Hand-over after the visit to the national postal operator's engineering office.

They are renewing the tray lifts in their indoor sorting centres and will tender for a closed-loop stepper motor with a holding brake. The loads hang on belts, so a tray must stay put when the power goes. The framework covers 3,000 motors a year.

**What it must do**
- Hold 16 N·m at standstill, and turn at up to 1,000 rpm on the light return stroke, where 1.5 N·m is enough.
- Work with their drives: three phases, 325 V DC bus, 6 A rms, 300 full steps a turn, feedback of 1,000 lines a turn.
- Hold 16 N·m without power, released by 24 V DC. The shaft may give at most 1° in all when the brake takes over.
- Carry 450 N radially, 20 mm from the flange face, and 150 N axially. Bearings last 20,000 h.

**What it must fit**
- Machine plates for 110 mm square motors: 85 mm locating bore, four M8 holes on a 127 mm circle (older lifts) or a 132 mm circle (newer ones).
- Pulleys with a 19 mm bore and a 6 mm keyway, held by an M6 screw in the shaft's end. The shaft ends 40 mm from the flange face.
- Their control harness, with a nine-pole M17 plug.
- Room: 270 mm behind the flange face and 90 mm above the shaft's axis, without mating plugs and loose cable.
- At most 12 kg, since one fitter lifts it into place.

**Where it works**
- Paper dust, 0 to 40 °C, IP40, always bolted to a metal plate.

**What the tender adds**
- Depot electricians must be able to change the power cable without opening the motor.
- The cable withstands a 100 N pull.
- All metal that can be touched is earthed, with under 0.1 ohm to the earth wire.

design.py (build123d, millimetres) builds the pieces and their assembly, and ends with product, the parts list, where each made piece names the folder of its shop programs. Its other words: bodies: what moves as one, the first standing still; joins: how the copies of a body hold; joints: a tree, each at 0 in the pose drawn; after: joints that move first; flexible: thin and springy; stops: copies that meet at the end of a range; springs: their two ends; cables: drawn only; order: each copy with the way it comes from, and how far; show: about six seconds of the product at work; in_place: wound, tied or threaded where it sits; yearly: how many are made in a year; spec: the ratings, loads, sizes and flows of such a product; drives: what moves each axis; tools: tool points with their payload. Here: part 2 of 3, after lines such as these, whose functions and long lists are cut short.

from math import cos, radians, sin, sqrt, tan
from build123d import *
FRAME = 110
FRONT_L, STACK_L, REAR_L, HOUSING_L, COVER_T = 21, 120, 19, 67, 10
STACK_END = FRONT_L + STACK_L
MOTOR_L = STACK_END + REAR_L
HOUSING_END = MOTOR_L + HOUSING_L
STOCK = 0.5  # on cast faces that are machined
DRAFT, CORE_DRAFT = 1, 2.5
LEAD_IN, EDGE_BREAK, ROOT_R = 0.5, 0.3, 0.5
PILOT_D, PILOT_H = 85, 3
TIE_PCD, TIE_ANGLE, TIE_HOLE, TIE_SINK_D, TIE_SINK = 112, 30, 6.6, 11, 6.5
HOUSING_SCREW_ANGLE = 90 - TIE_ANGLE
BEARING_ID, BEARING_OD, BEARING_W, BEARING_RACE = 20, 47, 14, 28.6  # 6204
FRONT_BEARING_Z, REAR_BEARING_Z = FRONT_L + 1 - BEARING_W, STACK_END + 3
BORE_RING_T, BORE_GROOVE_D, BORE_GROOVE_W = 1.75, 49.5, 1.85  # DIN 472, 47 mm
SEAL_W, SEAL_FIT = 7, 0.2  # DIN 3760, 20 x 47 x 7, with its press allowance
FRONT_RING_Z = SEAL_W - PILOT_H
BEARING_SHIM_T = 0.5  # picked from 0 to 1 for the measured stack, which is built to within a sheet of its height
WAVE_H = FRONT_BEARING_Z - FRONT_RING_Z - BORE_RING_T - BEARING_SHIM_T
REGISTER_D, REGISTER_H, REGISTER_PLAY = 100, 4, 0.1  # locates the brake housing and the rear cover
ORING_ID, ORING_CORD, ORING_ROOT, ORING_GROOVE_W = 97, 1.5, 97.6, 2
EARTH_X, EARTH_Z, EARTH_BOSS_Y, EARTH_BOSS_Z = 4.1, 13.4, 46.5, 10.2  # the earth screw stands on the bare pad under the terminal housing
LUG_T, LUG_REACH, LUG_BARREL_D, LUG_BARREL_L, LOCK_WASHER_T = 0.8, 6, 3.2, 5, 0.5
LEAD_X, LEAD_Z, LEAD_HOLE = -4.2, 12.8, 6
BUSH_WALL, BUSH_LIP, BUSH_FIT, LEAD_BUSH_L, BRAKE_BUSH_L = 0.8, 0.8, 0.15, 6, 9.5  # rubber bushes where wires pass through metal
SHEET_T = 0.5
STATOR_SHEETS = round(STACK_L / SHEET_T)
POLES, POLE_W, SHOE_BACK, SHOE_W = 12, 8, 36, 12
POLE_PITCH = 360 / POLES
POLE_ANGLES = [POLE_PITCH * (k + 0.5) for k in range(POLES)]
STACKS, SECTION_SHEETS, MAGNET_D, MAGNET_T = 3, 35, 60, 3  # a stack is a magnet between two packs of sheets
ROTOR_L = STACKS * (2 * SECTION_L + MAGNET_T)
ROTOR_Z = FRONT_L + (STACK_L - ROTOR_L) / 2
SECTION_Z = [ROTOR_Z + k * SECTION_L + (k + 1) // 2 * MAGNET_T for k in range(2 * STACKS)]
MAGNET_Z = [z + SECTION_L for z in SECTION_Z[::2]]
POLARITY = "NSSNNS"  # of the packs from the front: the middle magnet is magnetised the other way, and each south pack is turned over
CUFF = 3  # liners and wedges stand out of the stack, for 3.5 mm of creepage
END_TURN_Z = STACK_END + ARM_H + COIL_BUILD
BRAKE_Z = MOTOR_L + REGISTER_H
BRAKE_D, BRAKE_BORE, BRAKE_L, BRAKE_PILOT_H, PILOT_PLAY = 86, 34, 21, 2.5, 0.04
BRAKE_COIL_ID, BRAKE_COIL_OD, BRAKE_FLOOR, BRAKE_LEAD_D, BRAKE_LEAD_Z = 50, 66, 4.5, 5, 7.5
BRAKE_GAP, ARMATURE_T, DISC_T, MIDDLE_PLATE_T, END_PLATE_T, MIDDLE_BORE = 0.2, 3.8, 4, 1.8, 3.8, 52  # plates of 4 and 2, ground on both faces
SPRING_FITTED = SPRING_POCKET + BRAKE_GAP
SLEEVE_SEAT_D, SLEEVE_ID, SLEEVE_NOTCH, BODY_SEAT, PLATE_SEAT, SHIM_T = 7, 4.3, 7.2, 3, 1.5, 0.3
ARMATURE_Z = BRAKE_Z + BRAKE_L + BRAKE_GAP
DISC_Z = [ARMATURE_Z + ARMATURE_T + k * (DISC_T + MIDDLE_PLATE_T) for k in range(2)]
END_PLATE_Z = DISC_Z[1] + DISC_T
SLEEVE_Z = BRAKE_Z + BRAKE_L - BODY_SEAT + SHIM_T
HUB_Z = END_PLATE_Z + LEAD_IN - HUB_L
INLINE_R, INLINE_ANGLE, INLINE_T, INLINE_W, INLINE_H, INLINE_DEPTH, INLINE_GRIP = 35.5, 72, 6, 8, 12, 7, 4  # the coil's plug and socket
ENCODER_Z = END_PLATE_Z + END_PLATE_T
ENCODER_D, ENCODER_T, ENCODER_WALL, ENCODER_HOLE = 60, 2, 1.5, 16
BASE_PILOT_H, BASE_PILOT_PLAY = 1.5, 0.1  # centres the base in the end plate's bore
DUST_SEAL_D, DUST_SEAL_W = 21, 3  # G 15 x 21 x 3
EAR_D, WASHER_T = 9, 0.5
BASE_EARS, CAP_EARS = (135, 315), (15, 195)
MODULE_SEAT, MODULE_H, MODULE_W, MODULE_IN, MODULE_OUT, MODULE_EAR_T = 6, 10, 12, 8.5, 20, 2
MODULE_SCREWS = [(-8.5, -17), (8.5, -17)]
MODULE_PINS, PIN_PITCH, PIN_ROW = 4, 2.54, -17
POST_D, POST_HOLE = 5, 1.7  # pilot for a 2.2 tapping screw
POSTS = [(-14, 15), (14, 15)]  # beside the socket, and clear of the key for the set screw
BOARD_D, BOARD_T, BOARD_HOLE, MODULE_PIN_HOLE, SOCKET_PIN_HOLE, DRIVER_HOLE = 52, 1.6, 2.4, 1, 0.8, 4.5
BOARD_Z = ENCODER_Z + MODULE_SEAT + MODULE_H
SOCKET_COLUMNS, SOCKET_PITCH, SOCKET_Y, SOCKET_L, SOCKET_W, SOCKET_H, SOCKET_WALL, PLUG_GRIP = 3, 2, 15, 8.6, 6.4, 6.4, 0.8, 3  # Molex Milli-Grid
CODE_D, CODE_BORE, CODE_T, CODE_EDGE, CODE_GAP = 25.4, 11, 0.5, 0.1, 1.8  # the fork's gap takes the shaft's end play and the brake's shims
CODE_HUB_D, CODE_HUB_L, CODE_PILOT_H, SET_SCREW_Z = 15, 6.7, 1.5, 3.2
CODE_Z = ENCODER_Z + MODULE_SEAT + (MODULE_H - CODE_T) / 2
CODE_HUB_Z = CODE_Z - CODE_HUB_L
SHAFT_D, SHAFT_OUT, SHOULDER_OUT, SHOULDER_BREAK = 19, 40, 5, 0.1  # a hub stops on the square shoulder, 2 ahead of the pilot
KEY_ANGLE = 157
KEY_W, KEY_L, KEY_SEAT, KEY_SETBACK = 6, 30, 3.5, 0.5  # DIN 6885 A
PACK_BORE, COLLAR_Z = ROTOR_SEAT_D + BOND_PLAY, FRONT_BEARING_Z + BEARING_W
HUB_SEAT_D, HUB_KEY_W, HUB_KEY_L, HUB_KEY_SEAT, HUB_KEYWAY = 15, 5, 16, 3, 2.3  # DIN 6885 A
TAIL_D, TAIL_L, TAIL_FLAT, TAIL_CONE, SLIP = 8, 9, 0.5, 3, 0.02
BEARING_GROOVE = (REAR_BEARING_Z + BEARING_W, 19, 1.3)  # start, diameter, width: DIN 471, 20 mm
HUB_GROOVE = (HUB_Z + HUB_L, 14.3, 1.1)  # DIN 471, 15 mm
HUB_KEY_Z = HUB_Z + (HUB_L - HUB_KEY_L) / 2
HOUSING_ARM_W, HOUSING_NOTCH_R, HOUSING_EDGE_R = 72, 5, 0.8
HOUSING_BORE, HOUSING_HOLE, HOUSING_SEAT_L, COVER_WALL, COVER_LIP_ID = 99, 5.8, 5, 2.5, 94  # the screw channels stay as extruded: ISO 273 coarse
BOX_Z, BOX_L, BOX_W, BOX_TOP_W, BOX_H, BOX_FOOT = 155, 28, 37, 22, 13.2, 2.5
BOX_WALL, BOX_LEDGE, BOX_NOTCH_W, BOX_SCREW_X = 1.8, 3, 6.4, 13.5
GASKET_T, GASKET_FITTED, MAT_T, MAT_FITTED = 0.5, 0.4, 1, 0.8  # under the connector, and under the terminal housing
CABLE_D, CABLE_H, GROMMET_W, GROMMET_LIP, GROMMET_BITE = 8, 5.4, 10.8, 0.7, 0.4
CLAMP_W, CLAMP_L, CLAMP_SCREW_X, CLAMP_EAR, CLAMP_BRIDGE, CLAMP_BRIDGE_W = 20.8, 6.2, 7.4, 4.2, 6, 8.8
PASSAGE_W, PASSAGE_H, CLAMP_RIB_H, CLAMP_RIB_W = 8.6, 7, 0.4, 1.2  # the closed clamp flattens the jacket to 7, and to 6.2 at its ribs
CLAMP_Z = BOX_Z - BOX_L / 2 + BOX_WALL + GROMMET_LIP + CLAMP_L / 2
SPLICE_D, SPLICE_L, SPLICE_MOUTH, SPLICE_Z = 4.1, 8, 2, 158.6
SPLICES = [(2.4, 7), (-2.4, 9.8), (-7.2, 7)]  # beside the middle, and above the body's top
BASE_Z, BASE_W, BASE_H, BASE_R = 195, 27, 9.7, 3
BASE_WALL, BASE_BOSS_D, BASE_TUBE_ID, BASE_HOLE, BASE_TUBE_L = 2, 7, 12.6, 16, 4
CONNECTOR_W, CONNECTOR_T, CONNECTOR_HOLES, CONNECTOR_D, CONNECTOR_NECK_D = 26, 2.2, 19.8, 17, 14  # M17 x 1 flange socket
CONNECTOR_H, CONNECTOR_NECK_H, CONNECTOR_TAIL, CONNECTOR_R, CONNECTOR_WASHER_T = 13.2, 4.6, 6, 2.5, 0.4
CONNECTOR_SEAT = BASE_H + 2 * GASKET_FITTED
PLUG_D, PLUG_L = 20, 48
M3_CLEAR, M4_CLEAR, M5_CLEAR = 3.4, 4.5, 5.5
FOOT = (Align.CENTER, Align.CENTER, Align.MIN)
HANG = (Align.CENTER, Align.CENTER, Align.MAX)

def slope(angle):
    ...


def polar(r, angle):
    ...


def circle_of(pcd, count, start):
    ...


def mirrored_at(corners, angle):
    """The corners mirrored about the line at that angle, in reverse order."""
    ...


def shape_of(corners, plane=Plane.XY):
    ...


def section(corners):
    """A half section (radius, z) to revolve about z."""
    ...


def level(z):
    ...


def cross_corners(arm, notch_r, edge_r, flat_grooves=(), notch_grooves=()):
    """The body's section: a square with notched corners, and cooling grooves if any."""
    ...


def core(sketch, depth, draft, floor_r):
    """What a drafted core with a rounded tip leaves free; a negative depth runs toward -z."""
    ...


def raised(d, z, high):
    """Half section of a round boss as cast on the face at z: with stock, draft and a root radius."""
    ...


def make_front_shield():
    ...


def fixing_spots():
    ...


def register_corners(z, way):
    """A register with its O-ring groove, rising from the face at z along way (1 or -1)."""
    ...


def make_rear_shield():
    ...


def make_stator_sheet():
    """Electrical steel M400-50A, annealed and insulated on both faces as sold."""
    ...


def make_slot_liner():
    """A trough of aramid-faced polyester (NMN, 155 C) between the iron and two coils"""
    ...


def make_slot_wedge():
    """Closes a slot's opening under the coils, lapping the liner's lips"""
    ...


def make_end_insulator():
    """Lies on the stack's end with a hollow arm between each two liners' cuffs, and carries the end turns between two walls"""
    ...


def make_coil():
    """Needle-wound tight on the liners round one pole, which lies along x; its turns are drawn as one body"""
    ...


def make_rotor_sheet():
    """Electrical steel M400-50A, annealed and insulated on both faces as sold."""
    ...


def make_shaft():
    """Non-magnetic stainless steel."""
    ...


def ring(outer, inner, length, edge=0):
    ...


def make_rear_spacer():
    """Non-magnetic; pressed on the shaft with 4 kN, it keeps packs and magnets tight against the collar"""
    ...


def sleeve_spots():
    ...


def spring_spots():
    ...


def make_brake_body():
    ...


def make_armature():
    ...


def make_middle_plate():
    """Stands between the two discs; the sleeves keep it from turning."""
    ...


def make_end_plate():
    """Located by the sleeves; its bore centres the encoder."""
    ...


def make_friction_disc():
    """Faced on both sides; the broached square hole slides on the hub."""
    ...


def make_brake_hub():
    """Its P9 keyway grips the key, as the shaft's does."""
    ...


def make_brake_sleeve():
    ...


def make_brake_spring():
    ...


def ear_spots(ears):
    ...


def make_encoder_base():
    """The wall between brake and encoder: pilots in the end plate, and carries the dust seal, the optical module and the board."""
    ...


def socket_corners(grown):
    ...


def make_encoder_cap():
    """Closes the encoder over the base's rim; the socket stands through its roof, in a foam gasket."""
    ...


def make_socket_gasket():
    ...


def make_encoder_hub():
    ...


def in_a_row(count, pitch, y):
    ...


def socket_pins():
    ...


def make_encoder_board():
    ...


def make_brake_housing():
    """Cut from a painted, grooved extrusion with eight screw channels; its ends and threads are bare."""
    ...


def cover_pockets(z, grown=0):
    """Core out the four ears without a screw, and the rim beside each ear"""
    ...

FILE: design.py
def cover_casting():
    face, nose, k = -STOCK, -REGISTER_H - STOCK, slope(3)
    lip, floor = COVER_LIP_ID / 2, COVER_T - COVER_WALL
    with BuildPart() as casting:
        extrude(shape_of(cross_corners(HOUSING_ARM_W, HOUSING_NOTCH_R, HOUSING_EDGE_R), level(face)), COVER_T - face, dir=(0, 0, 1), taper=2)
        revolve(section(raised(REGISTER_D, face, -REGISTER_H)), Axis.Z)
        revolve(section([(0, nose), (lip, nose), (lip - k * (floor - nose), floor, 1.5), (0, floor)]), Axis.Z, mode=Mode.SUBTRACT)
        with Locations(*[(*at, face) for at in circle_of(TIE_PCD, 4, HOUSING_SCREW_ANGLE)]):
            Cone(M5_CLEAR / 2 + k * (COVER_T - face), M5_CLEAR / 2, COVER_T - face, align=FOOT, mode=Mode.SUBTRACT)
        add(core(cover_pockets(face), floor - face, 3, 0.8), mode=Mode.SUBTRACT)
    return casting.part


def make_rear_cover():
    with BuildPart() as cover:
        add(cover_casting())
        revolve(section([(0, COVER_T + 1), (FRAME, COVER_T + 1), (FRAME, 0), *register_corners(0, -1), (0, -REGISTER_H)]), Axis.Z, mode=Mode.INTERSECT)
    return cover.part


def box_body(wall):
    """The terminal housing's outside, or with a wall its inside; z is up from its foot, y along the motor."""
    half, top = BOX_W / 2, BOX_TOP_W / 2
    slant = wall * sqrt(1 + ((half - top) / (BOX_H - BOX_FOOT)) ** 2) - wall * (half - top) / (BOX_H - BOX_FOOT)
    side = [(half - wall, 0), (half - wall - 0.05, BOX_FOOT - wall / 3, 1), (top - slant, BOX_H - wall, 0.6)]
    with BuildPart() as body:
        extrude(section([*side, *[(-x, *rest) for x, *rest in reversed(side)]]), BOX_L, both=True)
        with BuildSketch():
            Rectangle(2 * BOX_W, BOX_L - 2 * wall)
        extrude(amount=BOX_H + 1, taper=DRAFT, mode=Mode.INTERSECT)
        with BuildSketch(level(0 if wall else BOX_LEDGE)):
            with Locations(*[(way * (BOX_SCREW_X + BOX_NOTCH_W), 0) for way in (-1, 1)]):
                SlotCenterToCenter(2 * BOX_NOTCH_W, BOX_NOTCH_W + 2 * wall)
        extrude(amount=BOX_H, taper=-DRAFT, mode=Mode.SUBTRACT)
        if wall:
            fillet([edge for edge in body.edges() if abs(edge.center().Y) > BOX_L / 2 - wall - 1 and edge.center().Z > 0.1], ROOT_R)
    return body.part


def arch(wide, foot, y):
    """The outline of the cable's doorway, standing across the motor at y; its foot lies that far under the cable's axis."""
    half, lean = wide / 2, slope(2) * (foot + wide / 2)
    return shape_of([(-half - lean, -foot), (half + lean, -foot), (half, half, half - 0.2), (-half, half, half - 0.2)], Plane.XZ.offset(-y))


def doorway():
    return extrude(Pos(0, 0, CABLE_H - MAT_FITTED) * arch(GROMMET_W, CABLE_H, -BOX_L / 2), BOX_WALL + 1, dir=(0, 1, 0))


def make_terminal_housing():
    """Goes over clamp, splices and earth screw once they are wired, with a doorway for the grommet."""
    with BuildPart() as box:
        add(box_body(0))
        add(box_body(BOX_WALL), mode=Mode.SUBTRACT)
        with Locations((-BOX_SCREW_X, 0), (BOX_SCREW_X, 0)):
            Cone(M3_CLEAR / 2 + 0.1, M3_CLEAR / 2, BOX_LEDGE, align=FOOT, mode=Mode.SUBTRACT)
        add(doorway(), mode=Mode.SUBTRACT)
    return box.part


def gasket_corners():
    """A mat under the terminal housing, open from the front round grommet, clamp, leads and earth lug."""
    end, door, clamp, middle = BOX_L / 2, GROMMET_W / 2 + 0.5, CLAMP_W / 2 + 0.3, BOX_SCREW_X - 5
    clamp_end, lug_end = CLAMP_Z + CLAMP_L / 2 + 0.3 - BOX_Z, STACK_END + EARTH_Z + LUG_REACH + LUG_BARREL_D / 2 + 0.3 - BOX_Z
    side = [(middle, lug_end), (middle, clamp_end), (clamp, clamp_end), (clamp, BOX_WALL + 0.4 - end), (door, BOX_WALL + 0.4 - end), (door, -end),
            (BOX_W / 2, -end), (BOX_W / 2, end)]
    return [(x, y, 0.5) for x, y in [*side, *mirrored_at(side, 90)]]


def make_terminal_gasket():
    with BuildPart() as gasket:
        with BuildSketch():
            add(shape_of(gasket_corners()))
            with Locations((-BOX_SCREW_X, 0), (BOX_SCREW_X, 0)):
                Circle(M3_CLEAR / 2, mode=Mode.SUBTRACT)
        extrude(amount=MAT_T, dir=(0, 0, 1))
    return gasket.part


def cable_passage():
    with BuildPart() as passage:
        with BuildSketch(Plane.XZ):
            SlotOverall(PASSAGE_W, PASSAGE_H)
        extrude(amount=CLAMP_L / 2, both=True)
        with Locations((0, 0, PASSAGE_H / 2 - CLAMP_RIB_H)):
            Box(PASSAGE_W, CLAMP_RIB_W, CLAMP_RIB_H, align=FOOT, mode=Mode.SUBTRACT)
    return passage.part


def clamp_half(ear, bridge):
    """One half of the cable clamp, standing on the face where the two meet: an oval trough with a rib, between two screws."""
    with BuildPart() as half:
        with BuildSketch():
            RectangleRounded(CLAMP_W, CLAMP_L, 2)
        extrude(amount=bridge, taper=DRAFT)
        if bridge > ear:
            for side in (-1, 1):
                extrude(section([(side * x, *rest) for x, *rest in [(CLAMP_BRIDGE_W / 2, ear, 0.2), (CLAMP_W, ear), (CLAMP_W, bridge),
                                                                    (CLAMP_BRIDGE_W / 2 - 0.2, bridge)]]), CLAMP_L, both=True, mode=Mode.SUBTRACT)
        add(cable_passage(), mode=Mode.SUBTRACT)
        with Locations((-CLAMP_SCREW_X, 0), (CLAMP_SCREW_X, 0)):
            Cone(M3_CLEAR / 2, M3_CLEAR / 2 - slope(DRAFT) * ear, ear, align=FOOT, mode=Mode.SUBTRACT)
    return half.part


def make_cable_saddle():
    return clamp_half(CABLE_H, CABLE_H)


def make_cable_clamp():
    return clamp_half(CLAMP_EAR, CLAMP_BRIDGE)


def make_connector_gasket():
    with BuildPart() as gasket:
        with BuildSketch():
            RectangleRounded(CONNECTOR_W, CONNECTOR_W, CONNECTOR_R)
            Circle(BASE_HOLE / 2, mode=Mode.SUBTRACT)
            with GridLocations(CONNECTOR_HOLES, CONNECTOR_HOLES, 2, 2):
                Circle(M3_CLEAR / 2, mode=Mode.SUBTRACT)
        extrude(amount=GASKET_T)
    return gasket.part


def make_connector_base():
    """Lifts the connector clear of the terminal housing; its tube pilots in the housing and guards the wires."""
    k, tube, roof = slope(DRAFT), BASE_HOLE / 2 - 0.1, BASE_H - BASE_WALL
    with BuildPart() as base:
        with BuildSketch():
            RectangleRounded(BASE_W, BASE_W, BASE_R)
        extrude(amount=BASE_H, taper=DRAFT)
        with BuildSketch() as pockets:
            Rectangle(BASE_W - 2 * BASE_WALL, BASE_W - 2 * BASE_WALL)
            Circle(tube, mode=Mode.SUBTRACT)
            with GridLocations(CONNECTOR_HOLES, CONNECTOR_HOLES, 2, 2):
                Circle(BASE_BOSS_D / 2, mode=Mode.SUBTRACT)
            fillet(pockets.vertices().filter_by(lambda v: max(abs(v.X), abs(v.Y)) > tube + 1), 0.8)
        add(core(pockets.sketch, roof, DRAFT, 0.5), mode=Mode.SUBTRACT)
        revolve(section([(0, 0), (tube, 0), (tube - 0.1, 0.5 - BASE_TUBE_L), (tube - 0.4, -BASE_TUBE_L), (0, -BASE_TUBE_L)]), Axis.Z)
        with Locations((0, 0, BASE_H)):
            Cone(BASE_TUBE_ID / 2 - k * (BASE_H + BASE_TUBE_L), BASE_TUBE_ID / 2, BASE_H + BASE_TUBE_L, align=HANG, mode=Mode.SUBTRACT)
            with GridLocations(CONNECTOR_HOLES, CONNECTOR_HOLES, 2, 2):
                Cone(M3_CLEAR / 2 + k * BASE_H / 2, M3_CLEAR / 2 - k * BASE_H / 2, BASE_H, align=HANG, mode=Mode.SUBTRACT)
    return base.part


# ---------------------------------------------------------------- Bought parts
def make_cap_screw(d, length):
    """ISO 4762"""
    head, key = {4: (7, 3), 5: (8.5, 4), 6: (10, 5)}[d]
    c, tip = d / 12, min(0.12 * d, 0.6)
    with BuildPart() as screw:
        revolve(section([(0, -length), (d / 2 - tip, -length), (d / 2, tip - length), (d / 2, 0), (head / 2, 0), (head / 2, d - c), (head / 2 - c, d), (0, d)]), Axis.Z)
        with BuildSketch(level(d)):
            RegularPolygon(key / 2, 6, major_radius=False)
        extrude(amount=-0.55 * d, mode=Mode.SUBTRACT)
    return screw.part


def make_pan_screw(d, length, pointed=False):
    """ISO 7045, or pointed as a tapping screw"""
    head, high = {2.2: (4.2, 1.8), 3: (5.6, 2.4), 4: (8, 3.1)}[d]
    tip = [(0.2, -length), (d / 2, 0.8 * d - length)] if pointed else [(0.38 * d, -length), (d / 2, 0.12 * d - length)]
    with BuildPart() as screw:
        revolve(section([(0, -length), *tip, (d / 2, 0), (head / 2, 0), (head / 2, high, 0.55 * high), (0, high)]), Axis.Z)
        with BuildSketch(level(high)):
            Rectangle(0.55 * head, 0.2 * d)
            Rectangle(0.2 * d, 0.55 * head)
        extrude(amount=-0.55 * high, mode=Mode.SUBTRACT)
    return screw.part


def make_set_screw(d, length):
    """ISO 4026"""
    with BuildPart() as screw:
        Cylinder(d / 2, length, align=HANG)
        chamfer(screw.edges().sort_by(Axis.Z)[0], 0.12 * d)
        with BuildSketch():
            RegularPolygon(d / 4, 6, major_radius=False)
        extrude(amount=-0.4 * length, mode=Mode.SUBTRACT)
    return screw.part


def make_key(w, length):
    """DIN 6885 A; stands on x = 0 and runs along z from 0."""
    with BuildPart() as key:
        with BuildSketch(Plane.YZ):
            with Locations((0, length / 2)):
                SlotOverall(length, w, rotation=90)
        extrude(amount=w)
        chamfer(key.edges().filter_by(Plane.YZ), 0.25)
    return key.part


def make_retaining_ring(groove_d, t, width):
    """DIN 471 on a shaft; with a negative width, DIN 472 in a bore."""
    r, lug = groove_d / 2, 0.55 * abs(width) + 0.5
    with BuildPart() as clip:
        with BuildSketch():
            Circle(max(r, r + width))
            Circle(min(r, r + width), mode=Mode.SUBTRACT)
            eyes = [polar(r + (lug if width > 0 else -lug - 0.3), way * (lug + 1.5) / r * 57) for way in (-1, 1)]
            with Locations(*eyes):
                Circle(lug - 0.02)
                Circle(0.4 * lug, mode=Mode.SUBTRACT)
            Rectangle(2 * r, 3, align=(Align.MIN, Align.CENTER), mode=Mode.SUBTRACT)
        extrude(amount=t)
    return clip.part


def make_bearing_rings():
    """6204-2RS."""
    pitch, ball = (BEARING_ID + BEARING_OD) / 4, 3.97
    with BuildPart() as inner:
        add(ring(BEARING_RACE, BEARING_ID, BEARING_W, 0.3))
        with Locations((0, 0, BEARING_W / 2)):
            Torus(pitch, ball + 0.01, mode=Mode.SUBTRACT)
    with BuildPart() as outer:
        add(ring(BEARING_OD, BEARING_RACE + 0.6, BEARING_W, 0.3))
        with Locations((0, 0, BEARING_W / 2)):
            Torus(pitch, ball)
    return inner.part, outer.part


def make_shaft_seal():
    """DIN 3760 AS 20 x 47 x 7: a dished face with moulded ribs, a dust lip, and the sealing lip behind it."""
    r, shaft, dish = (BEARING_OD + SEAL_FIT) / 2, BEARING_ID / 2, 2.5
    with BuildPart() as seal:
        revolve(section([(r, 0.4), (r - 0.4, 0), (r - 1.2, 0), (r - 2.5, dish, 0.8), (shaft + 4.5, dish, 0.8), (shaft + 3, 0.8, 0.5), (shaft, 0.8), (shaft, 1.4),
                         (shaft + 1.2, 2.6), (shaft, 5), (shaft + 0.8, 6.2), (shaft + 3, 6.2), (shaft + 3, dish + 1.8), (r - 2, dish + 1.8),
                         (r - 2, SEAL_W), (r, SEAL_W)]), Axis.Z)
        with BuildSketch(level(dish)):
            with PolarLocations(shaft + 8.5, 10, 5):
                Rectangle(6, 0.6)
        extrude(amount=-0.4)
    return seal.part


def make_dust_seal():
    """G 15 x 21 x 3: a greased lip without a spring"""
    r, shaft = (DUST_SEAL_D + SEAL_FIT) / 2, (HUB_SEAT_D - SLIP) / 2
    with BuildPart() as seal:
        revolve(section([(r - 1, 0), (r, 0), (r, DUST_SEAL_W - 0.3), (r - 0.3, DUST_SEAL_W), (shaft + 0.6, DUST_SEAL_W), (shaft, 1), (shaft, 0.5),
                         (shaft + 0.5, 0.5), (shaft + 1.2, DUST_SEAL_W - 1), (r - 1, DUST_SEAL_W - 1)]), Axis.Z)
    return seal.part


def make_magnet():
    """Comes unmagnetised, and goes in either way round"""
    return ring(MAGNET_D, PACK_BORE + 0.12, MAGNET_T)


def make_o_ring():
    with BuildPart() as o_ring:
        Torus((ORING_ID + ORING_CORD) / 2, ORING_CORD / 2)
    return o_ring.part


def make_optical_module():
    """A fork with the emitter under the disc and the receiver above it; its pins rise into the board."""
    with BuildPart() as module:
        with BuildSketch():
            with Locations((0, -(MODULE_IN + MODULE_OUT) / 2)):
                Rectangle(MODULE_W, MODULE_OUT - MODULE_IN)
        extrude(amount=MODULE_H)
        with BuildSketch():
            with Locations((0, MODULE_SCREWS[0][1])):
                SlotCenterToCenter(2 * MODULE_SCREWS[1][0], POST_D)
            with Locations(*MODULE_SCREWS):
                Circle(1.15, mode=Mode.SUBTRACT)
        extrude(amount=MODULE_EAR_T)
        with Locations((0, 0, MODULE_H / 2)):
            Box(CODE_D, CODE_D + 2, CODE_GAP, mode=Mode.SUBTRACT)
        with Locations(*[(*at, MODULE_H) for at in in_a_row(MODULE_PINS, PIN_PITCH, PIN_ROW)]):
            Cylinder(0.4, BOARD_T + 1.2, align=FOOT)
    return module.part


def make_board_pair():
    """Molex Milli-Grid, 2 x 3: the upright shrouded socket, and the keyed plug that stands in it."""
    with BuildPart() as plug:
        with Locations((0, SOCKET_Y, SOCKET_WALL)):
            Box(SOCKET_L - 2 * SOCKET_WALL, SOCKET_W - 2 * SOCKET_WALL, SOCKET_H - SOCKET_WALL + PLUG_GRIP, align=FOOT)
        with Locations((0, SOCKET_Y + SOCKET_W / 2 - SOCKET_WALL, SOCKET_WALL)):
            Box(1.2, SOCKET_WALL, SOCKET_H, align=FOOT)
    with BuildPart() as socket:
        extrude(shape_of(socket_corners(0)), SOCKET_H, dir=(0, 0, 1))
        add(plug.part, mode=Mode.SUBTRACT)
        with Locations(*socket_pins()):
            Cylinder(0.3, BOARD_T + 1, align=HANG)
    return socket.part, plug.part


def make_connector():
    """M17 x 1 flange socket with nine pins and a key."""
    r, neck, bore = CONNECTOR_D / 2, CONNECTOR_NECK_D / 2, 7
    turns = [corner for k in range(6) for corner in ((r, CONNECTOR_NECK_H + 0.8 + k), (r - 0.55, CONNECTOR_NECK_H + 1.3 + k))]
    with BuildPart() as connector:
        with BuildSketch():
            RectangleRounded(CONNECTOR_W, CONNECTOR_W, CONNECTOR_R)
            with GridLocations(CONNECTOR_HOLES, CONNECTOR_HOLES, 2, 2):
                Circle(1.6, mode=Mode.SUBTRACT)
        extrude(amount=CONNECTOR_T)
        revolve(section([(0, -CONNECTOR_TAIL), (6, -CONNECTOR_TAIL), (6, 0), (neck, 0), (neck, CONNECTOR_NECK_H), *turns, (r, CONNECTOR_NECK_H + 6.8),
                         (r, CONNECTOR_H - 0.5), (r - 0.5, CONNECTOR_H), (bore, CONNECTOR_H), (bore, CONNECTOR_NECK_H + 1.5), (0, CONNECTOR_NECK_H + 1.5)]), Axis.Z)
        with Locations((0, 0, CONNECTOR_NECK_H + 1.5)):
            with Locations((0, 0), *circle_of(8, 8, 22.5)):
                Cylinder(0.5, 5, align=FOOT)
            with Locations((0, bore)):
                Box(1.5, 1.6, 6, align=FOOT)
    return connector.part


def make_grommet():
    """Grips the cable and fills the terminal housing's doorway, flush outside; the origin is on the cable's axis at the wall's outside."""
    with BuildPart() as grommet:
        extrude(arch(GROMMET_W + SEAL_FIT, CABLE_H, 0), BOX_WALL + GROMMET_LIP, dir=(0, 1, 0))
        extrude(arch(GROMMET_W + 2 * GROMMET_LIP, CABLE_H - MAT_T, BOX_WALL + 0.1), GROMMET_LIP - 0.1, dir=(0, 1, 0))
        with BuildSketch(Plane.XZ):
            Circle((CABLE_D - GROMMET_BITE) / 2)
        extrude(amount=-BOX_WALL - GROMMET_LIP, mode=Mode.SUBTRACT)
    return grommet.part


def make_lead_bush(hole, depth):
    """Lines a hole in metal; z = 0 is the face that its lip lies on"""
    r = hole / 2
    with BuildPart() as bush:
        revolve(section([(r - BUSH_WALL, -depth), (r + BUSH_FIT, -depth), (r + BUSH_FIT, 0), (r + BUSH_LIP, 0), (r + BUSH_LIP, BUSH_LIP), (r - BUSH_WALL, BUSH_LIP)]), Axis.Z)
    return bush.part


def make_earth_lug():
    """A flag terminal, with its barrel across the tongue"""
    with BuildPart() as lug:
        with BuildSketch():
            Circle(4)
            Rectangle(LUG_BARREL_L, LUG_REACH, align=(Align.CENTER, Align.MIN))
            Circle(2.15, mode=Mode.SUBTRACT)
        extrude(amount=LUG_T)
        with BuildSketch(Plane.YZ):
            with Locations((LUG_REACH, LUG_BARREL_D / 2 + 0.1)):
                Circle(LUG_BARREL_D / 2)
        extrude(amount=LUG_BARREL_L / 2, both=True)
    return lug.part


def make_splice():
    """An insulated closed-end crimp that takes a core of the cable and a lead of the winding; its mouth is at z = 0"""
    with BuildPart() as splice:
        Cylinder(SPLICE_D / 2, SPLICE_L, align=FOOT)
        fillet(splice.edges().sort_by(Axis.Z)[-1], 1)
        Cylinder(SPLICE_D / 2 - 0.4, SPLICE_MOUTH, align=FOOT, mode=Mode.SUBTRACT)
    return splice.part


def make_lock_washer(d, hole, thickness):
    """DIN 6797 A, pressed flat"""
    with BuildPart() as washer:
        with BuildSketch():
            Circle(d)
            Circle(hole / 2, mode=Mode.SUBTRACT)
            with PolarLocations(d, 8):
                Rectangle(d / 2, 0.3 * d, mode=Mode.SUBTRACT)
        extrude(amount=thickness)
    return washer.part


def make_inline_pair():
    """Two-pole socket, and the keyed plug that stands in it"""
    with BuildPart() as plug:
        with Locations((0, 0, INLINE_H)):
            Box(INLINE_T, INLINE_W, INLINE_GRIP, align=FOOT)
            Box(INLINE_T - 2, INLINE_W - 2, INLINE_DEPTH, align=HANG)
            with Locations((INLINE_T / 2 - 1, 0)):
                Box(1, 1.2, INLINE_DEPTH, align=HANG)
    with BuildPart() as socket:
        Box(INLINE_T, INLINE_W, INLINE_H, align=FOOT)
        add(plug.part, mode=Mode.SUBTRACT)
    return socket.part, plug.part


def make_power_plug():
    r = PLUG_D / 2
    with BuildPart() as plug:
        revolve(section([(0, 0), (5.5, 0), (7, 10), (r - 1, 12), (r - 1, 32), (r, 32), (r, PLUG_L, 0.8), (r - 2, PLUG_L), (r - 2, PLUG_L - 8), (0, PLUG_L - 8)]), Axis.Z)
        with Locations((0, 0, PLUG_L - 8)):
            with Locations(*circle_of(8, 4, 45)):
                Cylinder(1, 6, align=FOOT)
            with Locations((0, r - 2)):
                Box(2, 2, 7, align=FOOT)
    return plug.part


# ---------------------------------------------------------------- Assembly
MOTOR = Plane((0, 0, FRAME / 2), (-1, 0, 0), (0, 1, 0)).location
OVER = Rot(180, 0, 0)
PLUG_AT = (0, 262, PLUG_D / 2)  # the power cable loops round to its plug behind the motor


def at(z, angle=0, x=0, y=0):
    """On the motor's axis or beside it, z behind the flange."""
    return MOTOR * Pos(x, y, z) * Rot(0, 0, angle)


def on_top(y, height, x=0):
    """Upright, that high above the body's top."""
    return Pos(x, y, FRAME + height)


if __name__ == "__main__":
    stator_sheet, rotor_sheet = make_stator_sheet(), make_rotor_sheet()
    liner, wedge, insulator, coil = make_slot_liner(), make_slot_wedge(), make_end_insulator(), make_coil()
    magnet, disc, splice = make_magnet(), make_friction_disc(), make_splice()
    inner_ring, outer_ring = make_bearing_rings()
    bore_ring, o_ring = make_retaining_ring(BORE_GROOVE_D, BORE_RING_T, -4.4), make_o_ring()
    spring, sleeve, shim = make_brake_spring(), make_brake_sleeve(), ring(SLEEVE_SEAT_D - 0.1, 4.1, SHIM_T)
    tie_screw, housing_screw, brake_screw, fixing_screw = make_cap_screw(6, 150), make_cap_screw(5, 90), make_cap_screw(4, 30), make_cap_screw(4, 12)
    box_screw, clamp_screw, (board_socket, board_plug) = make_pan_screw(3, 10), make_pan_screw(3, 14), make_board_pair()
    encoder_screw, connector_screw, tapping_screw = make_pan_screw(3, 8), make_pan_screw(3, 20), make_pan_screw(2.2, 6.5, True)
    base_screw, washer, connector_washer = make_pan_screw(3, 6), ring(7, 3.2, WASHER_T), make_lock_washer(3, 3.2, CONNECTOR_WASHER_T)
    connector_gasket, (brake_socket, brake_plug) = make_connector_gasket(), make_inline_pair()
    sheet_way = {"N": Location(), "S": Pos(0, 0, SHEET_T) * OVER}
    inline = at(ENCODER_Z, INLINE_ANGLE, *polar(INLINE_R, INLINE_ANGLE))
    connector_holes = circle_of(CONNECTOR_HOLES * sqrt(2), 4, 45)

    assembly = Compound(children=[
        at(0) * make_front_shield(),  # Front shield-1
        *[at(FRONT_L + k * SHEET_T) * stator_sheet for k in range(STATOR_SHEETS)],  # Stator sheet
        *[at(FRONT_L - CUFF, a) * liner for a in POLE_ANGLES],  # Slot liner
        at(FRONT_L, POLE_ANGLES[0]) * OVER * insulator,  # End insulator-1
        at(STACK_END, POLE_ANGLES[0]) * insulator,  # End insulator-2
        *[at(FRONT_L + STACK_L / 2, a) * coil for a in POLE_ANGLES],  # Coil
        *[at(FRONT_L - CUFF, a) * wedge for a in POLE_ANGLES],  # Slot wedge
        at(STACK_END) * make_rear_shield(),  # Rear shield-1
        *[at(TIE_SINK, 0, *p) * OVER * tie_screw for p in circle_of(TIE_PCD, 4, TIE_ANGLE)],  # Tie screw
        at(0, KEY_ANGLE) * make_shaft(),  # Shaft-1
        at(KEY_SETBACK - SHAFT_OUT, KEY_ANGLE) * Pos(SHAFT_D / 2 - KEY_SEAT, 0) * make_key(KEY_W, KEY_L),  # Output key-1
        *[at(z + k * SHEET_T, KEY_ANGLE) * sheet_way[pole] * rotor_sheet for z, pole in zip(SECTION_Z, POLARITY) for k in range(SECTION_SHEETS)],  # Rotor sheet
        *[at(z) * magnet for z in MAGNET_Z],  # Magnet
        at(ROTOR_Z + ROTOR_L) * make_rear_spacer(),  # Rear spacer-1
        *[at(z) * inner_ring for z in (FRONT_BEARING_Z, REAR_BEARING_Z)],  # Bearing inner ring
        *[at(z) * outer_ring for z in (FRONT_BEARING_Z, REAR_BEARING_Z)],  # Bearing outer ring
        *[at(z, 90) * bore_ring for z in (FRONT_RING_Z, REAR_BEARING_Z - BORE_RING_T)],  # Bore ring
        at(FRONT_RING_Z + BORE_RING_T) * ring(BEARING_OD - 0.1, 37, BEARING_SHIM_T),  # Bearing shim-1
        at(FRONT_BEARING_Z - WAVE_H) * ring(BEARING_OD - 0.5, 39, WAVE_H),  # Wave washer-1
        at(BEARING_GROOVE[0]) * make_retaining_ring(BEARING_GROOVE[1], 1.2, 2.6),  # Bearing circlip-1
        at(-PILOT_H) * make_shaft_seal(),  # Shaft seal-1
        at(BRAKE_Z) * make_brake_body(),  # Brake body-1
        at(BRAKE_Z + BRAKE_FLOOR) * ring(BRAKE_COIL_OD - 0.2, BRAKE_COIL_ID + 0.2, BRAKE_L - BRAKE_FLOOR - 0.5, 0.5),  # Brake coil-1
        on_top(BRAKE_Z + BRAKE_LEAD_Z, (BRAKE_D - FRAME) / 2) * make_lead_bush(BRAKE_LEAD_D, BRAKE_BUSH_L),  # Brake bush-1
        *[at(ARMATURE_Z - SPRING_FITTED, 0, *p) * spring for p in spring_spots()],  # Brake spring
        *[at(SLEEVE_Z - SHIM_T, 0, *p) * shim for p in sleeve_spots()],  # Brake shim
        *[at(SLEEVE_Z, 0, *p) * sleeve for p in sleeve_spots()],  # Brake sleeve
        at(ARMATURE_Z) * make_armature(),  # Armature-1
        at(HUB_KEY_Z, KEY_ANGLE) * Pos(HUB_SEAT_D / 2 - HUB_KEY_SEAT, 0) * make_key(HUB_KEY_W, HUB_KEY_L),  # Hub key-1
        at(HUB_Z, KEY_ANGLE) * make_brake_hub(),  # Brake hub-1
        at(HUB_GROOVE[0]) * make_retaining_ring(HUB_GROOVE[1], 1, 2.2),  # Hub circlip-1
        *[at(z, KEY_ANGLE) * disc for z in DISC_Z],  # Friction disc
        at(DISC_Z[0] + DISC_T) * make_middle_plate(),  # Middle plate-1
        at(END_PLATE_Z) * make_end_plate(),  # End plate-1
        *[at(ENCODER_Z, 0, *p) * brake_screw for p in sleeve_spots()],  # Brake screw
        *[at(BRAKE_Z + BRAKE_FLOOR, 0, *p) * fixing_screw for p in fixing_spots()],  # Fixing screw
        inline * brake_socket,  # Brake socket-1
        inline * brake_plug,  # Brake plug-1
        at(ENCODER_Z) * make_encoder_base(),  # Encoder base-1
        at(ENCODER_Z - BASE_PILOT_H) * make_dust_seal(),  # Dust seal-1
        *[at(ENCODER_Z + ENCODER_T, 0, *p) * washer for p in ear_spots(BASE_EARS)],  # Washer
        *[at(ENCODER_Z + ENCODER_T + WASHER_T, 0, *p) * base_screw for p in ear_spots(BASE_EARS)],  # Base screw
        at(CODE_HUB_Z, KEY_ANGLE) * make_encoder_hub(),  # Encoder hub-1
        at(CODE_HUB_Z + SET_SCREW_Z, KEY_ANGLE) * Pos(TAIL_D / 2 - TAIL_FLAT + 4, 0) * Rot(0, 90, 0) * make_set_screw(3, 4),  # Set screw-1
        at(CODE_Z) * ring(CODE_D, CODE_BORE, CODE_T, CODE_EDGE),  # Code disc-1
        at(ENCODER_Z + MODULE_SEAT) * make_optical_module(),  # Optical module-1
        *[at(ENCODER_Z + MODULE_SEAT + MODULE_EAR_T, 0, *p) * tapping_screw for p in MODULE_SCREWS],  # Tapping screw
        at(BOARD_Z) * make_encoder_board(),  # Encoder board-1
        *[at(BOARD_Z + BOARD_T, 0, *p) * tapping_screw for p in POSTS],  # Tapping screw
        at(BOARD_Z + BOARD_T) * board_socket,  # Board socket-1
        at(BOARD_Z + BOARD_T) * board_plug,  # Board plug-1
        at(BOARD_Z + BOARD_T) * make_socket_gasket(),  # Socket gasket-1
        at(ENCODER_Z + ENCODER_T) * make_encoder_cap(),  # Encoder cap-1
        *[at(ENCODER_Z + 2 * ENCODER_T, 0, *p) * washer for p in ear_spots(CAP_EARS)],  # Washer

        *[at(ENCODER_Z + 2 * ENCODER_T + WASHER_T, 0, *p) * encoder_screw for p in ear_spots(CAP_EARS)],  # Encoder screw
        *[at(z) * o_ring for z in (MOTOR_L + REGISTER_H / 2, HOUSING_END - REGISTER_H / 2)],  # O-ring
        at(MOTOR_L) * make_brake_housing(),  # Brake housing-1
        at(HOUSING_END) * make_rear_cover(),  # Rear cover-1
        *[at(HOUSING_END + COVER_T, 0, *p) * housing_screw for p in circle_of(TIE_PCD, 4, HOUSING_SCREW_ANGLE)],  # Housing screw
        *[on_top(BASE_Z, height) * connector_gasket for height in (0, GASKET_FITTED + BASE_H)],  # Connector gasket
        on_top(BASE_Z, GASKET_FITTED) * make_connector_base(),  # Connector base-1
        on_top(BASE_Z, CONNECTOR_SEAT) * make_connector(),  # Connector-1
        *[on_top(BASE_Z + y, CONNECTOR_SEAT + CONNECTOR_T, x) * connector_washer for x, y in connector_holes],  # Connector washer
        *[on_top(BASE_Z + y, CONNECTOR_SEAT + CONNECTOR_T + CONNECTOR_WASHER_T, x) * connector_screw for x, y in connector_holes],  # Connector screw
        on_top(BOX_Z, 0) * make_terminal_gasket(),  # Terminal gasket-1
        on_top(STACK_END + LEAD_Z, 0, -LEAD_X) * make_lead_bush(LEAD_HOLE, LEAD_BUSH_L),  # Lead bush-1
        on_top(STACK_END + EARTH_Z, 0, -EARTH_X) * make_lock_washer(4, 4.3, LOCK_WASHER_T),  # Lock washer-1
        on_top(STACK_END + EARTH_Z, LOCK_WASHER_T, -EARTH_X) * make_earth_lug(),  # Earth lug-1
        on_top(STACK_END + EARTH_Z, LOCK_WASHER_T + LUG_T, -EARTH_X) * make_pan_screw(4, 8),  # Earth screw-1
        on_top(CLAMP_Z, CABLE_H) * OVER * make_cable_saddle(),  # Cable saddle-1
        on_top(CLAMP_Z, CABLE_H) * make_cable_clamp(),  # Cable clamp-1
        *[on_top(CLAMP_Z, CABLE_H + CLAMP_EAR, x) * clamp_screw for x in (-CLAMP_SCREW_X, CLAMP_SCREW_X)],  # Clamp screw
        *[at(SPLICE_Z, 0, x, FRAME / 2 + height) * splice for x, height in SPLICES],  # Splice
        on_top(BOX_Z - BOX_L / 2, CABLE_H) * make_grommet(),  # Grommet-1
        on_top(BOX_Z, MAT_FITTED) * make_terminal_housing(),  # Terminal housing-1
        *[on_top(BOX_Z, MAT_FITTED + BOX_LEDGE, x) * box_screw for x in (-BOX_SCREW_X, BOX_SCREW_X)],  # Terminal screw
        Location(PLUG_AT, (0, 90, 0)) * make_power_plug(),  # Power plug-1
    ])


# ---------------------------------------------------------------- Product
def copies(name, last, first=1):
    return [f"{name}-{k}" for k in range(first, last + 1)]


def spot(x, y, z):
    """A point as seen from the rear, in the product's frame."""
    return [-x, z, y + FRAME / 2]


def way(x, y, z):
    return [-x, z, y]


def wire(d, colour, *through):
    return {"d": d, "finish": colour, "through": [["frame", spot(*p), way(*to)] for p, to in through]}


def round_the_ends(r, angle, z, rise=0):
    """A point behind the end turns, heading round the axis."""
    return (*polar(r, angle), z), (*polar(1, angle + 90), rise)


LANES = {"V": (2, 38.5), "U": (3, 41.5), "W": (4, 44.5)}  # first pole, and the radius on which the phase's links run
LINK_D, CORE_D, SIGNAL_D, BRAKE_WIRE_D = 1.4, 1.6, 1.1, 1.4
CORE_BEND, PIN_ENDS = 3 * CORE_D, FRAME / 2 + CONNECTOR_SEAT - CONNECTOR_TAIL
LINK_Z, JACKET_END = END_TURN_Z + 1.4, CLAMP_Z + CLAMP_L / 2 + 0.8
COIL_START, COIL_FINISH = -3, 3  # where a coil's two ends leave it, in degrees from its pole


def link(r, start, end, lands=COIL_START):
    """A sleeved wire from one coil's finish to another's start; at the star point, to its finish."""
    stops = range(round(start + POLE_PITCH / 2), round(end), round(POLE_PITCH))
    return wire(LINK_D, "white plastic", round_the_ends(r, start + COIL_FINISH, END_TURN_Z, 0.4),
                *[round_the_ends(r, a, LINK_Z) for a in stops], round_the_ends(r, end + lands, END_TURN_Z, -0.4))


def in_splice(k, side):
    """Where the upper (1) or the lower (-1) of a splice's two wires ends."""
    x, height = SPLICES[k]
    return x, FRAME / 2 + height + side * CORE_D / 2, SPLICE_Z + SPLICE_MOUTH


def phase_core(k, x, y, colour):
    """From that place in the cable's jacket to a splice."""
    return wire(CORE_D, colour, ((x, FRAME / 2 + CABLE_H + y, JACKET_END), (0, 0, 1)), (in_splice(k, 1), (0, 0, 1)))


def earth_core():
    """Three times as long as the phases' cores: it loops round behind its lug, and is the last to be strained."""
    x, y, z = EARTH_X + LUG_BARREL_L / 2, FRAME / 2 + LOCK_WASHER_T + LUG_BARREL_D / 2 + 0.1, STACK_END + EARTH_Z + LUG_REACH
    back, up = polar(CORE_BEND, 55)
    return wire(CORE_D, "#9acd32 plastic", ((1.2, FRAME / 2 + CABLE_H + 1.2, JACKET_END), (0, 0, 1)), ((x - CORE_BEND, y + 2 * up, z + 2 * back - CORE_BEND), (0, 0, 1)),
                ((x, y + 2 * up, z + 2 * back), (1, 0, 0)), ((x + CORE_BEND, y + up, z + back), (0, -up, -back)), ((x, y, z), (-1, 0, 0)))


def winding_lead(k, x, z, colour, *end):
    """From a splice down through that place in the bush to a phase's first coil. It is long while the shield goes on, and is cut to length outside."""
    x, z = LEAD_X + x, STACK_END + LEAD_Z + z
    return wire(CORE_D, colour, (in_splice(k, -1), (0, 0, -1)), ((x, FRAME / 2, z), (0, -1, 0)), ((x, FRAME / 2 - LEAD_BUSH_L, z), (0, -1, 0)), *end)


def signal_wire(k, colour):
    """From the plug over the cap's roof, and forward along the housing's wall to the connector."""
    (x, y), top, bend = socket_pins()[k], BOARD_Z + BOARD_T + SOCKET_H + PLUG_GRIP, 4
    lane, pin_z = 1.3 * (2 * (k % SOCKET_COLUMNS) + k // SOCKET_COLUMNS - 2.5), BASE_Z + 1.5
    return wire(SIGNAL_D, colour, ((x, y, top), (0, 0, 1)), ((lane, y + bend + 1, top + bend), (0, 1, 0)), ((lane, 41, top + bend), (0, 1, 0)),
                ((lane, 41 + bend, top), (0, 0, -1)), ((lane, 46, pin_z + bend), (0, 0, -1)), ((lane, 46 + bend, pin_z), (0, 1, 0)), ((lane, PIN_ENDS, pin_z), (0, 1, 0)))


def brake_wires(side, colour):
    """From the coil to its socket, and from the plug to the connector."""
    x, z, a, bend = 0.8 * side, BRAKE_Z + BRAKE_LEAD_Z, INLINE_ANGLE - 2 * side, 4.5
    lane, top, pin_z = BRAKE_D / 2 + bend, ENCODER_Z + INLINE_H + INLINE_GRIP, BASE_Z - 2 - x
    return [wire(BRAKE_WIRE_D, colour, ((x, BRAKE_COIL_OD / 2 - 0.1, z), (0, 1, 0)), ((x, lane - bend, z), (0, 1, 0)), ((x, lane, z + bend), (0, 0, 1)),
                 ((*polar(lane, a - 6), ENCODER_Z - 8), (0, 0, 1)), ((*polar(INLINE_R + INLINE_T / 2, a), ENCODER_Z + 4), (*polar(-1, a), 0))),
            wire(BRAKE_WIRE_D, colour, ((*polar(INLINE_R, a), top), (0, 0, 1)), ((*polar(INLINE_R + bend, a), top + bend), (*polar(1, a), 0)),
                 ((*polar(INLINE_R + 2 * bend, a), top), (0, 0, -1)), ((*polar(45, a + 5), pin_z + 2 * bend), (0, 0, -1)), ((bend, 45.5, pin_z), (-1, 0.2, -0.2)),
                 ((0, 51, pin_z), (0, 1, 0)), ((0, PIN_ENDS, pin_z), (0, 1, 0)))]


BLACK = "#2c2e30 paint"
FRONT, BACK, UP, AXIS = [0, -1, 0], [0, 1, 0], [0, 0, 1], [0, 1, 0]
STATOR, ROTOR, MAGNETS = copies("Stator sheet", STATOR_SHEETS), copies("Rotor sheet", 2 * STACKS * SECTION_SHEETS), copies("Magnet", STACKS)
PACKS = [ROTOR[k:k + SECTION_SHEETS] for k in range(0, len(ROTOR), SECTION_SHEETS)]
ROTOR_STACK = [name for k, magnet_copy in enumerate(MAGNETS) for name in (f"@pack {2 * k + 1}", magnet_copy, f"@pack {2 * k + 2}")]
KEY_SIDE = way(*polar(1, KEY_ANGLE), 0)
EXIT_H = FRAME + CABLE_H


def put(names, side, travel):
    return {"put": [names] if isinstance(names, str) else names, "from": side, "travel": travel}


product = {
    "name": "Closed-loop stepper motor 110 mm, three-phase, 16 N m, with brake",
    "yearly": 3000,
    "pieces": {
        # The front shield is painted black all over and only its machined faces are bright
        "Front shield": {"folder": "front_shield", "material": "aluminium A380", "finish": "aluminium", "inside": "black paint"},
        # Rear shield and rear cover are painted before they are turned, and the brake housing before it is cut: they meet on bare faces
        "Rear shield": {"folder": "rear_shield", "material": "aluminium A380", "finish": BLACK},
        # Only the welded stack's outside is painted
        "Stator sheet": {"folder": "stator_sheet", "material": "electrical steel M400-50A", "finish": BLACK},
        "Rotor sheet": {"folder": "rotor_sheet", "material": "electrical steel M400-50A", "finish": "steel"},
        "Slot liner": {"folder": "slot_liner", "material": "PET", "finish": "white plastic"},
        "Slot wedge": {"folder": "slot_wedge", "material": "PET", "finish": "white plastic"},
        "End insulator": {"folder": "end_insulator", "material": "PA6-GF30 V0", "finish": "white plastic"},
        "Shaft": {"folder": "shaft", "material": "stainless steel 303", "finish": "stainless steel"},
        "Rear spacer": {"folder": "rear_spacer", "material": "stainless steel 303", "finish": "stainless steel"},
        "Brake body": {"folder": "brake_body", "material": "mild steel S235", "finish": "zinc steel"},
        "Armature": {"folder": "armature", "material": "mild steel S235", "finish": "blackened steel"},
        "Middle plate": {"folder": "middle_plate", "material": "mild steel S235", "finish": "blackened steel"},
        "End plate": {"folder": "end_plate", "material": "mild steel S235", "finish": "blackened steel"},
        "Friction disc": {"folder": "friction_disc", "material": "bakelite", "finish": "brown plastic"},
        "Brake hub": {"folder": "brake_hub", "material": "steel C45", "finish": "blackened steel"},
        "Brake sleeve": {"folder": "brake_sleeve", "material": "stainless steel 303", "finish": "stainless steel"},
        "Brake spring": {"folder": "brake_spring", "material": "spring steel", "finish": "blackened steel"},
        "Encoder base": {"folder": "encoder_base", "material": "PA6-GF30", "finish": "black plastic"},
        "Encoder cap": {"folder": "encoder_cap", "material": "PA6-GF30", "finish": "black plastic"},
        "Socket gasket": {"folder": "socket_gasket", "material": "foam", "finish": "black foam"},  # closed-cell EPDM sponge
        "Encoder hub": {"folder": "encoder_hub", "material": "aluminium 6061-T6", "finish": "aluminium"},
        "Encoder board": {"folder": "encoder_board", "material": "FR4", "finish": "green plastic"},
        "Brake housing": {"folder": "brake_housing", "material": "aluminium 6063-T6", "finish": BLACK},
        "Rear cover": {"folder": "rear_cover", "material": "aluminium A380", "finish": BLACK},
        "Terminal housing": {"folder": "terminal_housing", "material": "PA6-GF30 V0", "finish": "black plastic"},
        "Cable saddle": {"folder": "cable_saddle", "material": "PA6-GF30 V0", "finish": "black plastic"},
        "Cable clamp": {"folder": "cable_clamp", "material": "PA6-GF30 V0", "finish": "black plastic"},
        "Terminal gasket": {"folder": "terminal_gasket", "material": "rubber NBR", "finish": "black rubber"},
        "Connector gasket": {"folder": "connector_gasket", "material": "rubber NBR", "finish": "black rubber"},
        "Connector base": {"folder": "connector_base", "material": "PA6-GF30", "finish": "black plastic"},
        "Coil": {"bought": "enamelled copper winding wire 1.12 mm, class H, 32 turns", "material": "copper", "finish": "copper", "grams": 81},
        "Brake coil": {"bought": "enamelled copper winding wire 0.355 mm, class H, 820 turns, 24 V DC 22 W, potted with a suppressor diode", "material": "copper", "finish": "copper", "grams": 142},
        "Magnet": {"bought": "NdFeB ring magnet N38SH 60 x 25.2 x 3, oriented axially, delivered unmagnetised", "material": "steel", "finish": "nickel", "grams": 52},
        "Bearing inner ring": {"bought": "BEARING 6204", "grams": 34},
        "Bearing outer ring": {"bought": "BEARING 6204", "grams": 72},
        "Bore ring": {"bought": "retaining ring DIN 472 47 x 1.75", "material": "spring steel", "finish": "blackened steel", "grams": 7, "flexible": True},
        "Bearing circlip": {"bought": "retaining ring DIN 471 20 x 1.2", "material": "spring steel", "finish": "blackened steel", "grams": 1.5, "flexible": True},
        "Hub circlip": {"bought": "retaining ring DIN 471 15 x 1", "material": "spring steel", "finish": "blackened steel", "grams": 0.8, "flexible": True},
        "Wave washer": {"bought": "bearing preload wave washer 39 x 46.5 x 0.5, 3 free", "material": "spring steel", "finish": "blackened steel", "grams": 2},
        "Bearing shim": {"bought": "shim ring DIN 988 37 x 47 x 0.5", "material": "spring steel", "finish": "steel", "grams": 2.5},
        "Brake shim": {"bought": "shim washer 4 x 7 x 0.3", "material": "stainless steel 304", "finish": "stainless steel", "grams": 0.06},  # picked from 0.1 to 0.5 in steps of 0.05
        "Dust seal": {"bought": "shaft sealing ring G 15 x 21 x 3 NBR", "material": "rubber NBR", "finish": "black rubber", "grams": 1.3},
        "Shaft seal": {"bought": "radial shaft seal DIN 3760 AS 20 x 47 x 7 NBR", "material": "rubber NBR", "finish": "black rubber", "grams": 15},
        "O-ring": {"bought": "ORING 97x1.5", "material": "rubber NBR"},
        "Output key": {"bought": "parallel key DIN 6885 A 6 x 6 x 30", "material": "steel C45", "finish": "steel", "grams": 8},
        "Hub key": {"bought": "parallel key DIN 6885 A 5 x 5 x 16", "material": "steel C45", "finish": "steel", "grams": 3},
        "Code disc": {"bought": "glass code disc 25.4 x 11 x 0.5, 1000 lines", "material": "glass", "finish": "clear", "grams": 0.5},
        "Optical module": {"bought": "transmissive optical encoder module, 2 channels, 1000 lines, 5 V 20 mA, to 115 C", "material": "PC", "finish": "black plastic", "grams": 2},
        "Board socket": {"bought": "Molex Milli-Grid 87831 socket, 6 poles, 2 A, to 105 C", "material": "PA6", "finish": "white plastic", "grams": 0.5},
        "Board plug": {"bought": "Molex Milli-Grid 51110 plug, 6 poles, 2 A, to 105 C", "material": "PA6", "finish": "white plastic", "grams": 0.3},
        "Connector": {"bought": "M17 flange connector, 9 poles, 3.6 A 63 V", "material": "zinc", "finish": "black paint", "grams": 22},
        "Brake socket": {"bought": "keyed in-line socket, 2 poles, 3 A, to 105 C", "material": "PA6", "finish": "white plastic", "grams": 0.6},
        "Brake plug": {"bought": "keyed in-line plug, 2 poles, 3 A, to 105 C", "material": "PA6", "finish": "white plastic", "grams": 0.5},
        "Splice": {"bought": "insulated closed-end crimp terminal, 2 x 0.75 mm2, 10 A, to 105 C", "material": "PA6", "finish": "white plastic", "grams": 0.4},
        "Power plug": {"bought": "circular power plug, 3 poles and earth, 10 A 500 V", "material": "PA6", "finish": "black plastic", "grams": 30},
        "Grommet": {"bought": "slide-in edge grommet for 8 mm cable, 11 mm notch", "material": "rubber CR", "finish": "black rubber", "grams": 0.3},
        "Lead bush": {"bought": "cable grommet for a 6 mm hole, silicone", "material": "silicone", "finish": "black rubber", "grams": 0.2},
        "Brake bush": {"bought": "cable grommet for a 5 mm hole, silicone", "material": "silicone", "finish": "black rubber", "grams": 0.1},
        "Earth lug": {"bought": "flag ring cable lug M4, 0.5 to 1 mm2, earth", "material": "copper", "finish": "tin", "grams": 0.8},
        "Lock washer": {"bought": "toothed lock washer DIN 6797 A 4.3", "material": "spring steel", "finish": "zinc steel", "grams": 0.1},
        "Connector washer": {"bought": "toothed lock washer DIN 6797 A 3.2", "material": "spring steel", "finish": "zinc steel", "grams": 0.05},
        "Washer": {"bought": "ISO7089 M3", "finish": "zinc steel"},
        # Machine screws without a lock washer go in with medium threadlocker
        "Tie screw": {"bought": "ISO4762 M6x150", "finish": "blackened steel"},
        "Housing screw": {"bought": "ISO4762 M5x90", "finish": "blackened steel"},
        "Brake screw": {"bought": "ISO4762 M4x30", "finish": "blackened steel"},
        "Fixing screw": {"bought": "ISO4762 M4x12", "finish": "blackened steel"},
        "Terminal screw": {"bought": "ISO7045 M3x10", "finish": "zinc steel"},
        "Clamp screw": {"bought": "ISO7045 M3x14", "finish": "zinc steel"},
        "Connector screw": {"bought": "ISO7045 M3x20", "finish": "zinc steel"},
        "Base screw": {"bought": "ISO7045 M3x6", "finish": "zinc steel"},
        "Encoder screw": {"bought": "ISO7045 M3x8", "finish": "zinc steel"},
        "Earth screw": {"bought": "ISO7045 M4x8", "finish": "zinc steel"},
        "Tapping screw": {"bought": "TAPPING 2.2x6.5", "finish": "zinc steel"},
        "Set screw": {"bought": "ISO4026 M3x4", "finish": "blackened steel"},
    },
    "bodies": {
        "frame": ["Front shield-1"],
        # Once released, the discs float along their hub and the middle plate along the sleeves, 0.05 at each face
        "rotor": ["Shaft-1", "Output key-1", *ROTOR, *MAGNETS, "Rear spacer-1", *copies("Bearing inner ring", 2), "Bearing circlip-1",
                  "Hub key-1", "Brake hub-1", "Hub circlip-1", *copies("Friction disc", 2), "Encoder hub-1", "Set screw-1", "Code disc-1"],
        "armature": ["Armature-1"],
    },
    "joins": [
        # The pressed stator stack is laser-welded along the roots of its four corner notches; the seams lie flush under the paint
        *[[a, b, "weld"] for a, b in zip(STATOR, STATOR[1:])],
        # The rotor packs are bonded face to face and baked under pressure
        *[[a, b, "glue"] for pack in PACKS for a, b in zip(pack, pack[1:])],
        *[[name, "Shaft-1", "glue"] for name in (*ROTOR, *MAGNETS)],  # bonded with retaining compound; the tabs carry the torque
        *[[name, "End insulator-1", "tie"] for name in copies("Coil", POLES)],
        *[[f"Slot wedge-{k}", f"Slot liner-{k}", "glue"] for k in range(1, POLES + 1)],  # impregnating varnish
        *[[name, "Shaft-1", "press"] for name in (*copies("Bearing inner ring", 2), "Rear spacer-1", "Output key-1", "Hub key-1")],
        ["Dust seal-1", "Encoder base-1", "press"],
        ["Shaft seal-1", "Front shield-1", "press"],
        ["Lead bush-1", "Rear shield-1", "press"],
        ["Brake bush-1", "Brake body-1", "press"],
        ["Brake coil-1", "Brake body-1", "glue"],  # potted in epoxy
        ["Code disc-1", "Encoder hub-1", "glue"],
        ["Optical module-1", "Encoder board-1", "solder"],
        ["Board socket-1", "Encoder board-1", "solder"],
        ["Brake socket-1", "End plate-1", "glue"],
        ["Board plug-1", "Board socket-1", "press"],  # both plugs hold by their friction lock and pull out by hand
        ["Brake plug-1", "Brake socket-1", "press"],
    ],
    "joints": [
        {"name": "brake", "type": "slide", "on": "frame", "moves": "armature", "at": spot(0, 0, ARMATURE_Z), "axis": FRONT, "range": [0, BRAKE_GAP]},
        {"name": "shaft", "type": "hinge", "on": "frame", "moves": "rotor", "at": spot(0, 0, 0), "axis": AXIS, "after": {"brake": BRAKE_GAP}},
    ],
    "stops": [{"joint": "brake", "at": 0, "between": ["Armature-1", "Friction disc-1"]},
              {"joint": "brake", "at": BRAKE_GAP, "between": ["Armature-1", "Brake body-1"]}],
    "springs": [{"copy": f"Brake spring-{k + 1}", "from": ["frame", spot(*p, ARMATURE_Z - SPRING_FITTED)], "to": ["armature", spot(*p, ARMATURE_Z)]}
                for k, p in enumerate(spring_spots())],
    # All twelve coils drive the rotor's teeth; 16 N m is the holding torque, which falls to about 2 at 1000 rpm
    "drives": [{"joint": "shaft", "by": ["Coil-1", "Magnet-1"], "rated": 16, "peak": 16, "speed": 6000, "brake": True}],
    "tools": [{"on": "Shaft-1", "at": spot(0, 0, -SHAFT_OUT / 2), "payload_kg": 15}],
    # Supplies, all from the separate drive and its cabinet:
    #   phases U, V, W: 325 V bus, 6 A rms; plug, 4 x 0.75 mm2 cable, clamp, three splices, four coils in series a phase, in star
    #   earth: the cable's fourth core, to its own screw on the rear shield's bare pad, with the toothed washer against the casting;
    #     the stack's seams join every sheet, and its end faces, linished bare, bear on the bare joint faces of both shields;
    #     rear shield, brake housing and rear cover meet on bare faces, and toothed washers and screws join the connector to the housing
    #   brake: 24 V, 0.9 A, switched by the drive's brake relay; connector pins 7 and 8, two wires and a plug to the coil, suppressor diode across it
    #   encoder: 5 V, 0.1 A, and the RS-422 pairs A and B; connector pins 1 to 6, six wires to the board's socket
    #   fuses, over-current and earth-fault protection are the drive's
    #   heat: 90 W of warm copper and 17 W of brake warm the case by 40 K on a machine's plate, by 70 K in free air; the encoder's parts bear 105 C or more
    "cables": [
        {"d": CABLE_D, "finish": "black rubber", "through": [["frame", p, to] for p, to in [
            ([0, JACKET_END, EXIT_H], FRONT), ([0, BOX_Z - BOX_L / 2, EXIT_H], FRONT), ([20, 122, 120], [1, 0, 0]),
            ([41, 147, 115], [0.05, 1, -0.3]), ([42, 190, 102], [0, 1, -0.2]), ([41, 232, 98], [-0.1, 1, 0]), ([12, 259, 105], [-1, 0.15, 0]),
            ([-34, 262, 57], [0, 0, -1]), (list(PLUG_AT), [1, 0, 0])]]},
        phase_core(0, 1.2, -0.6, "black plastic"), phase_core(1, -0.6, 1.4, "brown plastic"), phase_core(2, -2.2, 0.4, "grey plastic"), earth_core(),
        winding_lead(0, 0.6, -1, "black plastic", ((1.5, 42.5, STACK_END + LEAD_Z), (1, -0.3, 0)), ((*polar(41, POLE_ANGLES[2] + COIL_START), END_TURN_Z), (1, -0.3, -0.9))),
        winding_lead(1, 0.6, 1, "brown plastic", ((*polar(39, POLE_ANGLES[3] + COIL_START), END_TURN_Z), (-0.6, -0.6, -0.7))),
        winding_lead(2, -1.1, 0, "grey plastic", round_the_ends(42.5, 110, STACK_END + LEAD_Z), round_the_ends(LANES["W"][1], POLE_ANGLES[4] + COIL_START, END_TURN_Z, -0.7)),
        *[link(r, POLE_ANGLES[first] + 90 * k, POLE_ANGLES[first] + 90 * (k + 1)) for first, r in LANES.values() for k in range(3)],
        *[link(LANES[lane][1], a, a + POLE_PITCH, COIL_FINISH) for lane, a in (("V", POLE_ANGLES[-1]), ("U", POLE_ANGLES[0]))],  # star point
        *[signal_wire(k, f"{colour} plastic") for k, colour in enumerate(("red", "yellow", "blue", "black", "green", "white"))],
        *brake_wires(-1, "red plastic"), *brake_wires(1, "blue plastic"),
    ],
    "order": [
        {"group": "stator", "steps": [
            {"put": STATOR[:1]}, *[put(name, BACK, 5) for name in STATOR[1:]],
            put(copies("Slot liner", POLES), BACK, 130), put("End insulator-1", FRONT, 10), put("End insulator-2", BACK, 10),
            {"put": copies("Coil", POLES), "in_place": "wound"}, put(copies("Slot wedge", POLES), BACK, 135)]},
        {"put": ["@stator"]},
        {"group": "rear end", "steps": [
            {"put": ["Rear shield-1"]}, put(["Bearing outer ring-2", "Bearing inner ring-2"], FRONT, 25), put("Bore ring-2", FRONT, 10),
            put("Lead bush-1", UP, 10)]},
        put("@rear end", BACK, 20),  # the winding's three leads are drawn through the bush as the shield closes
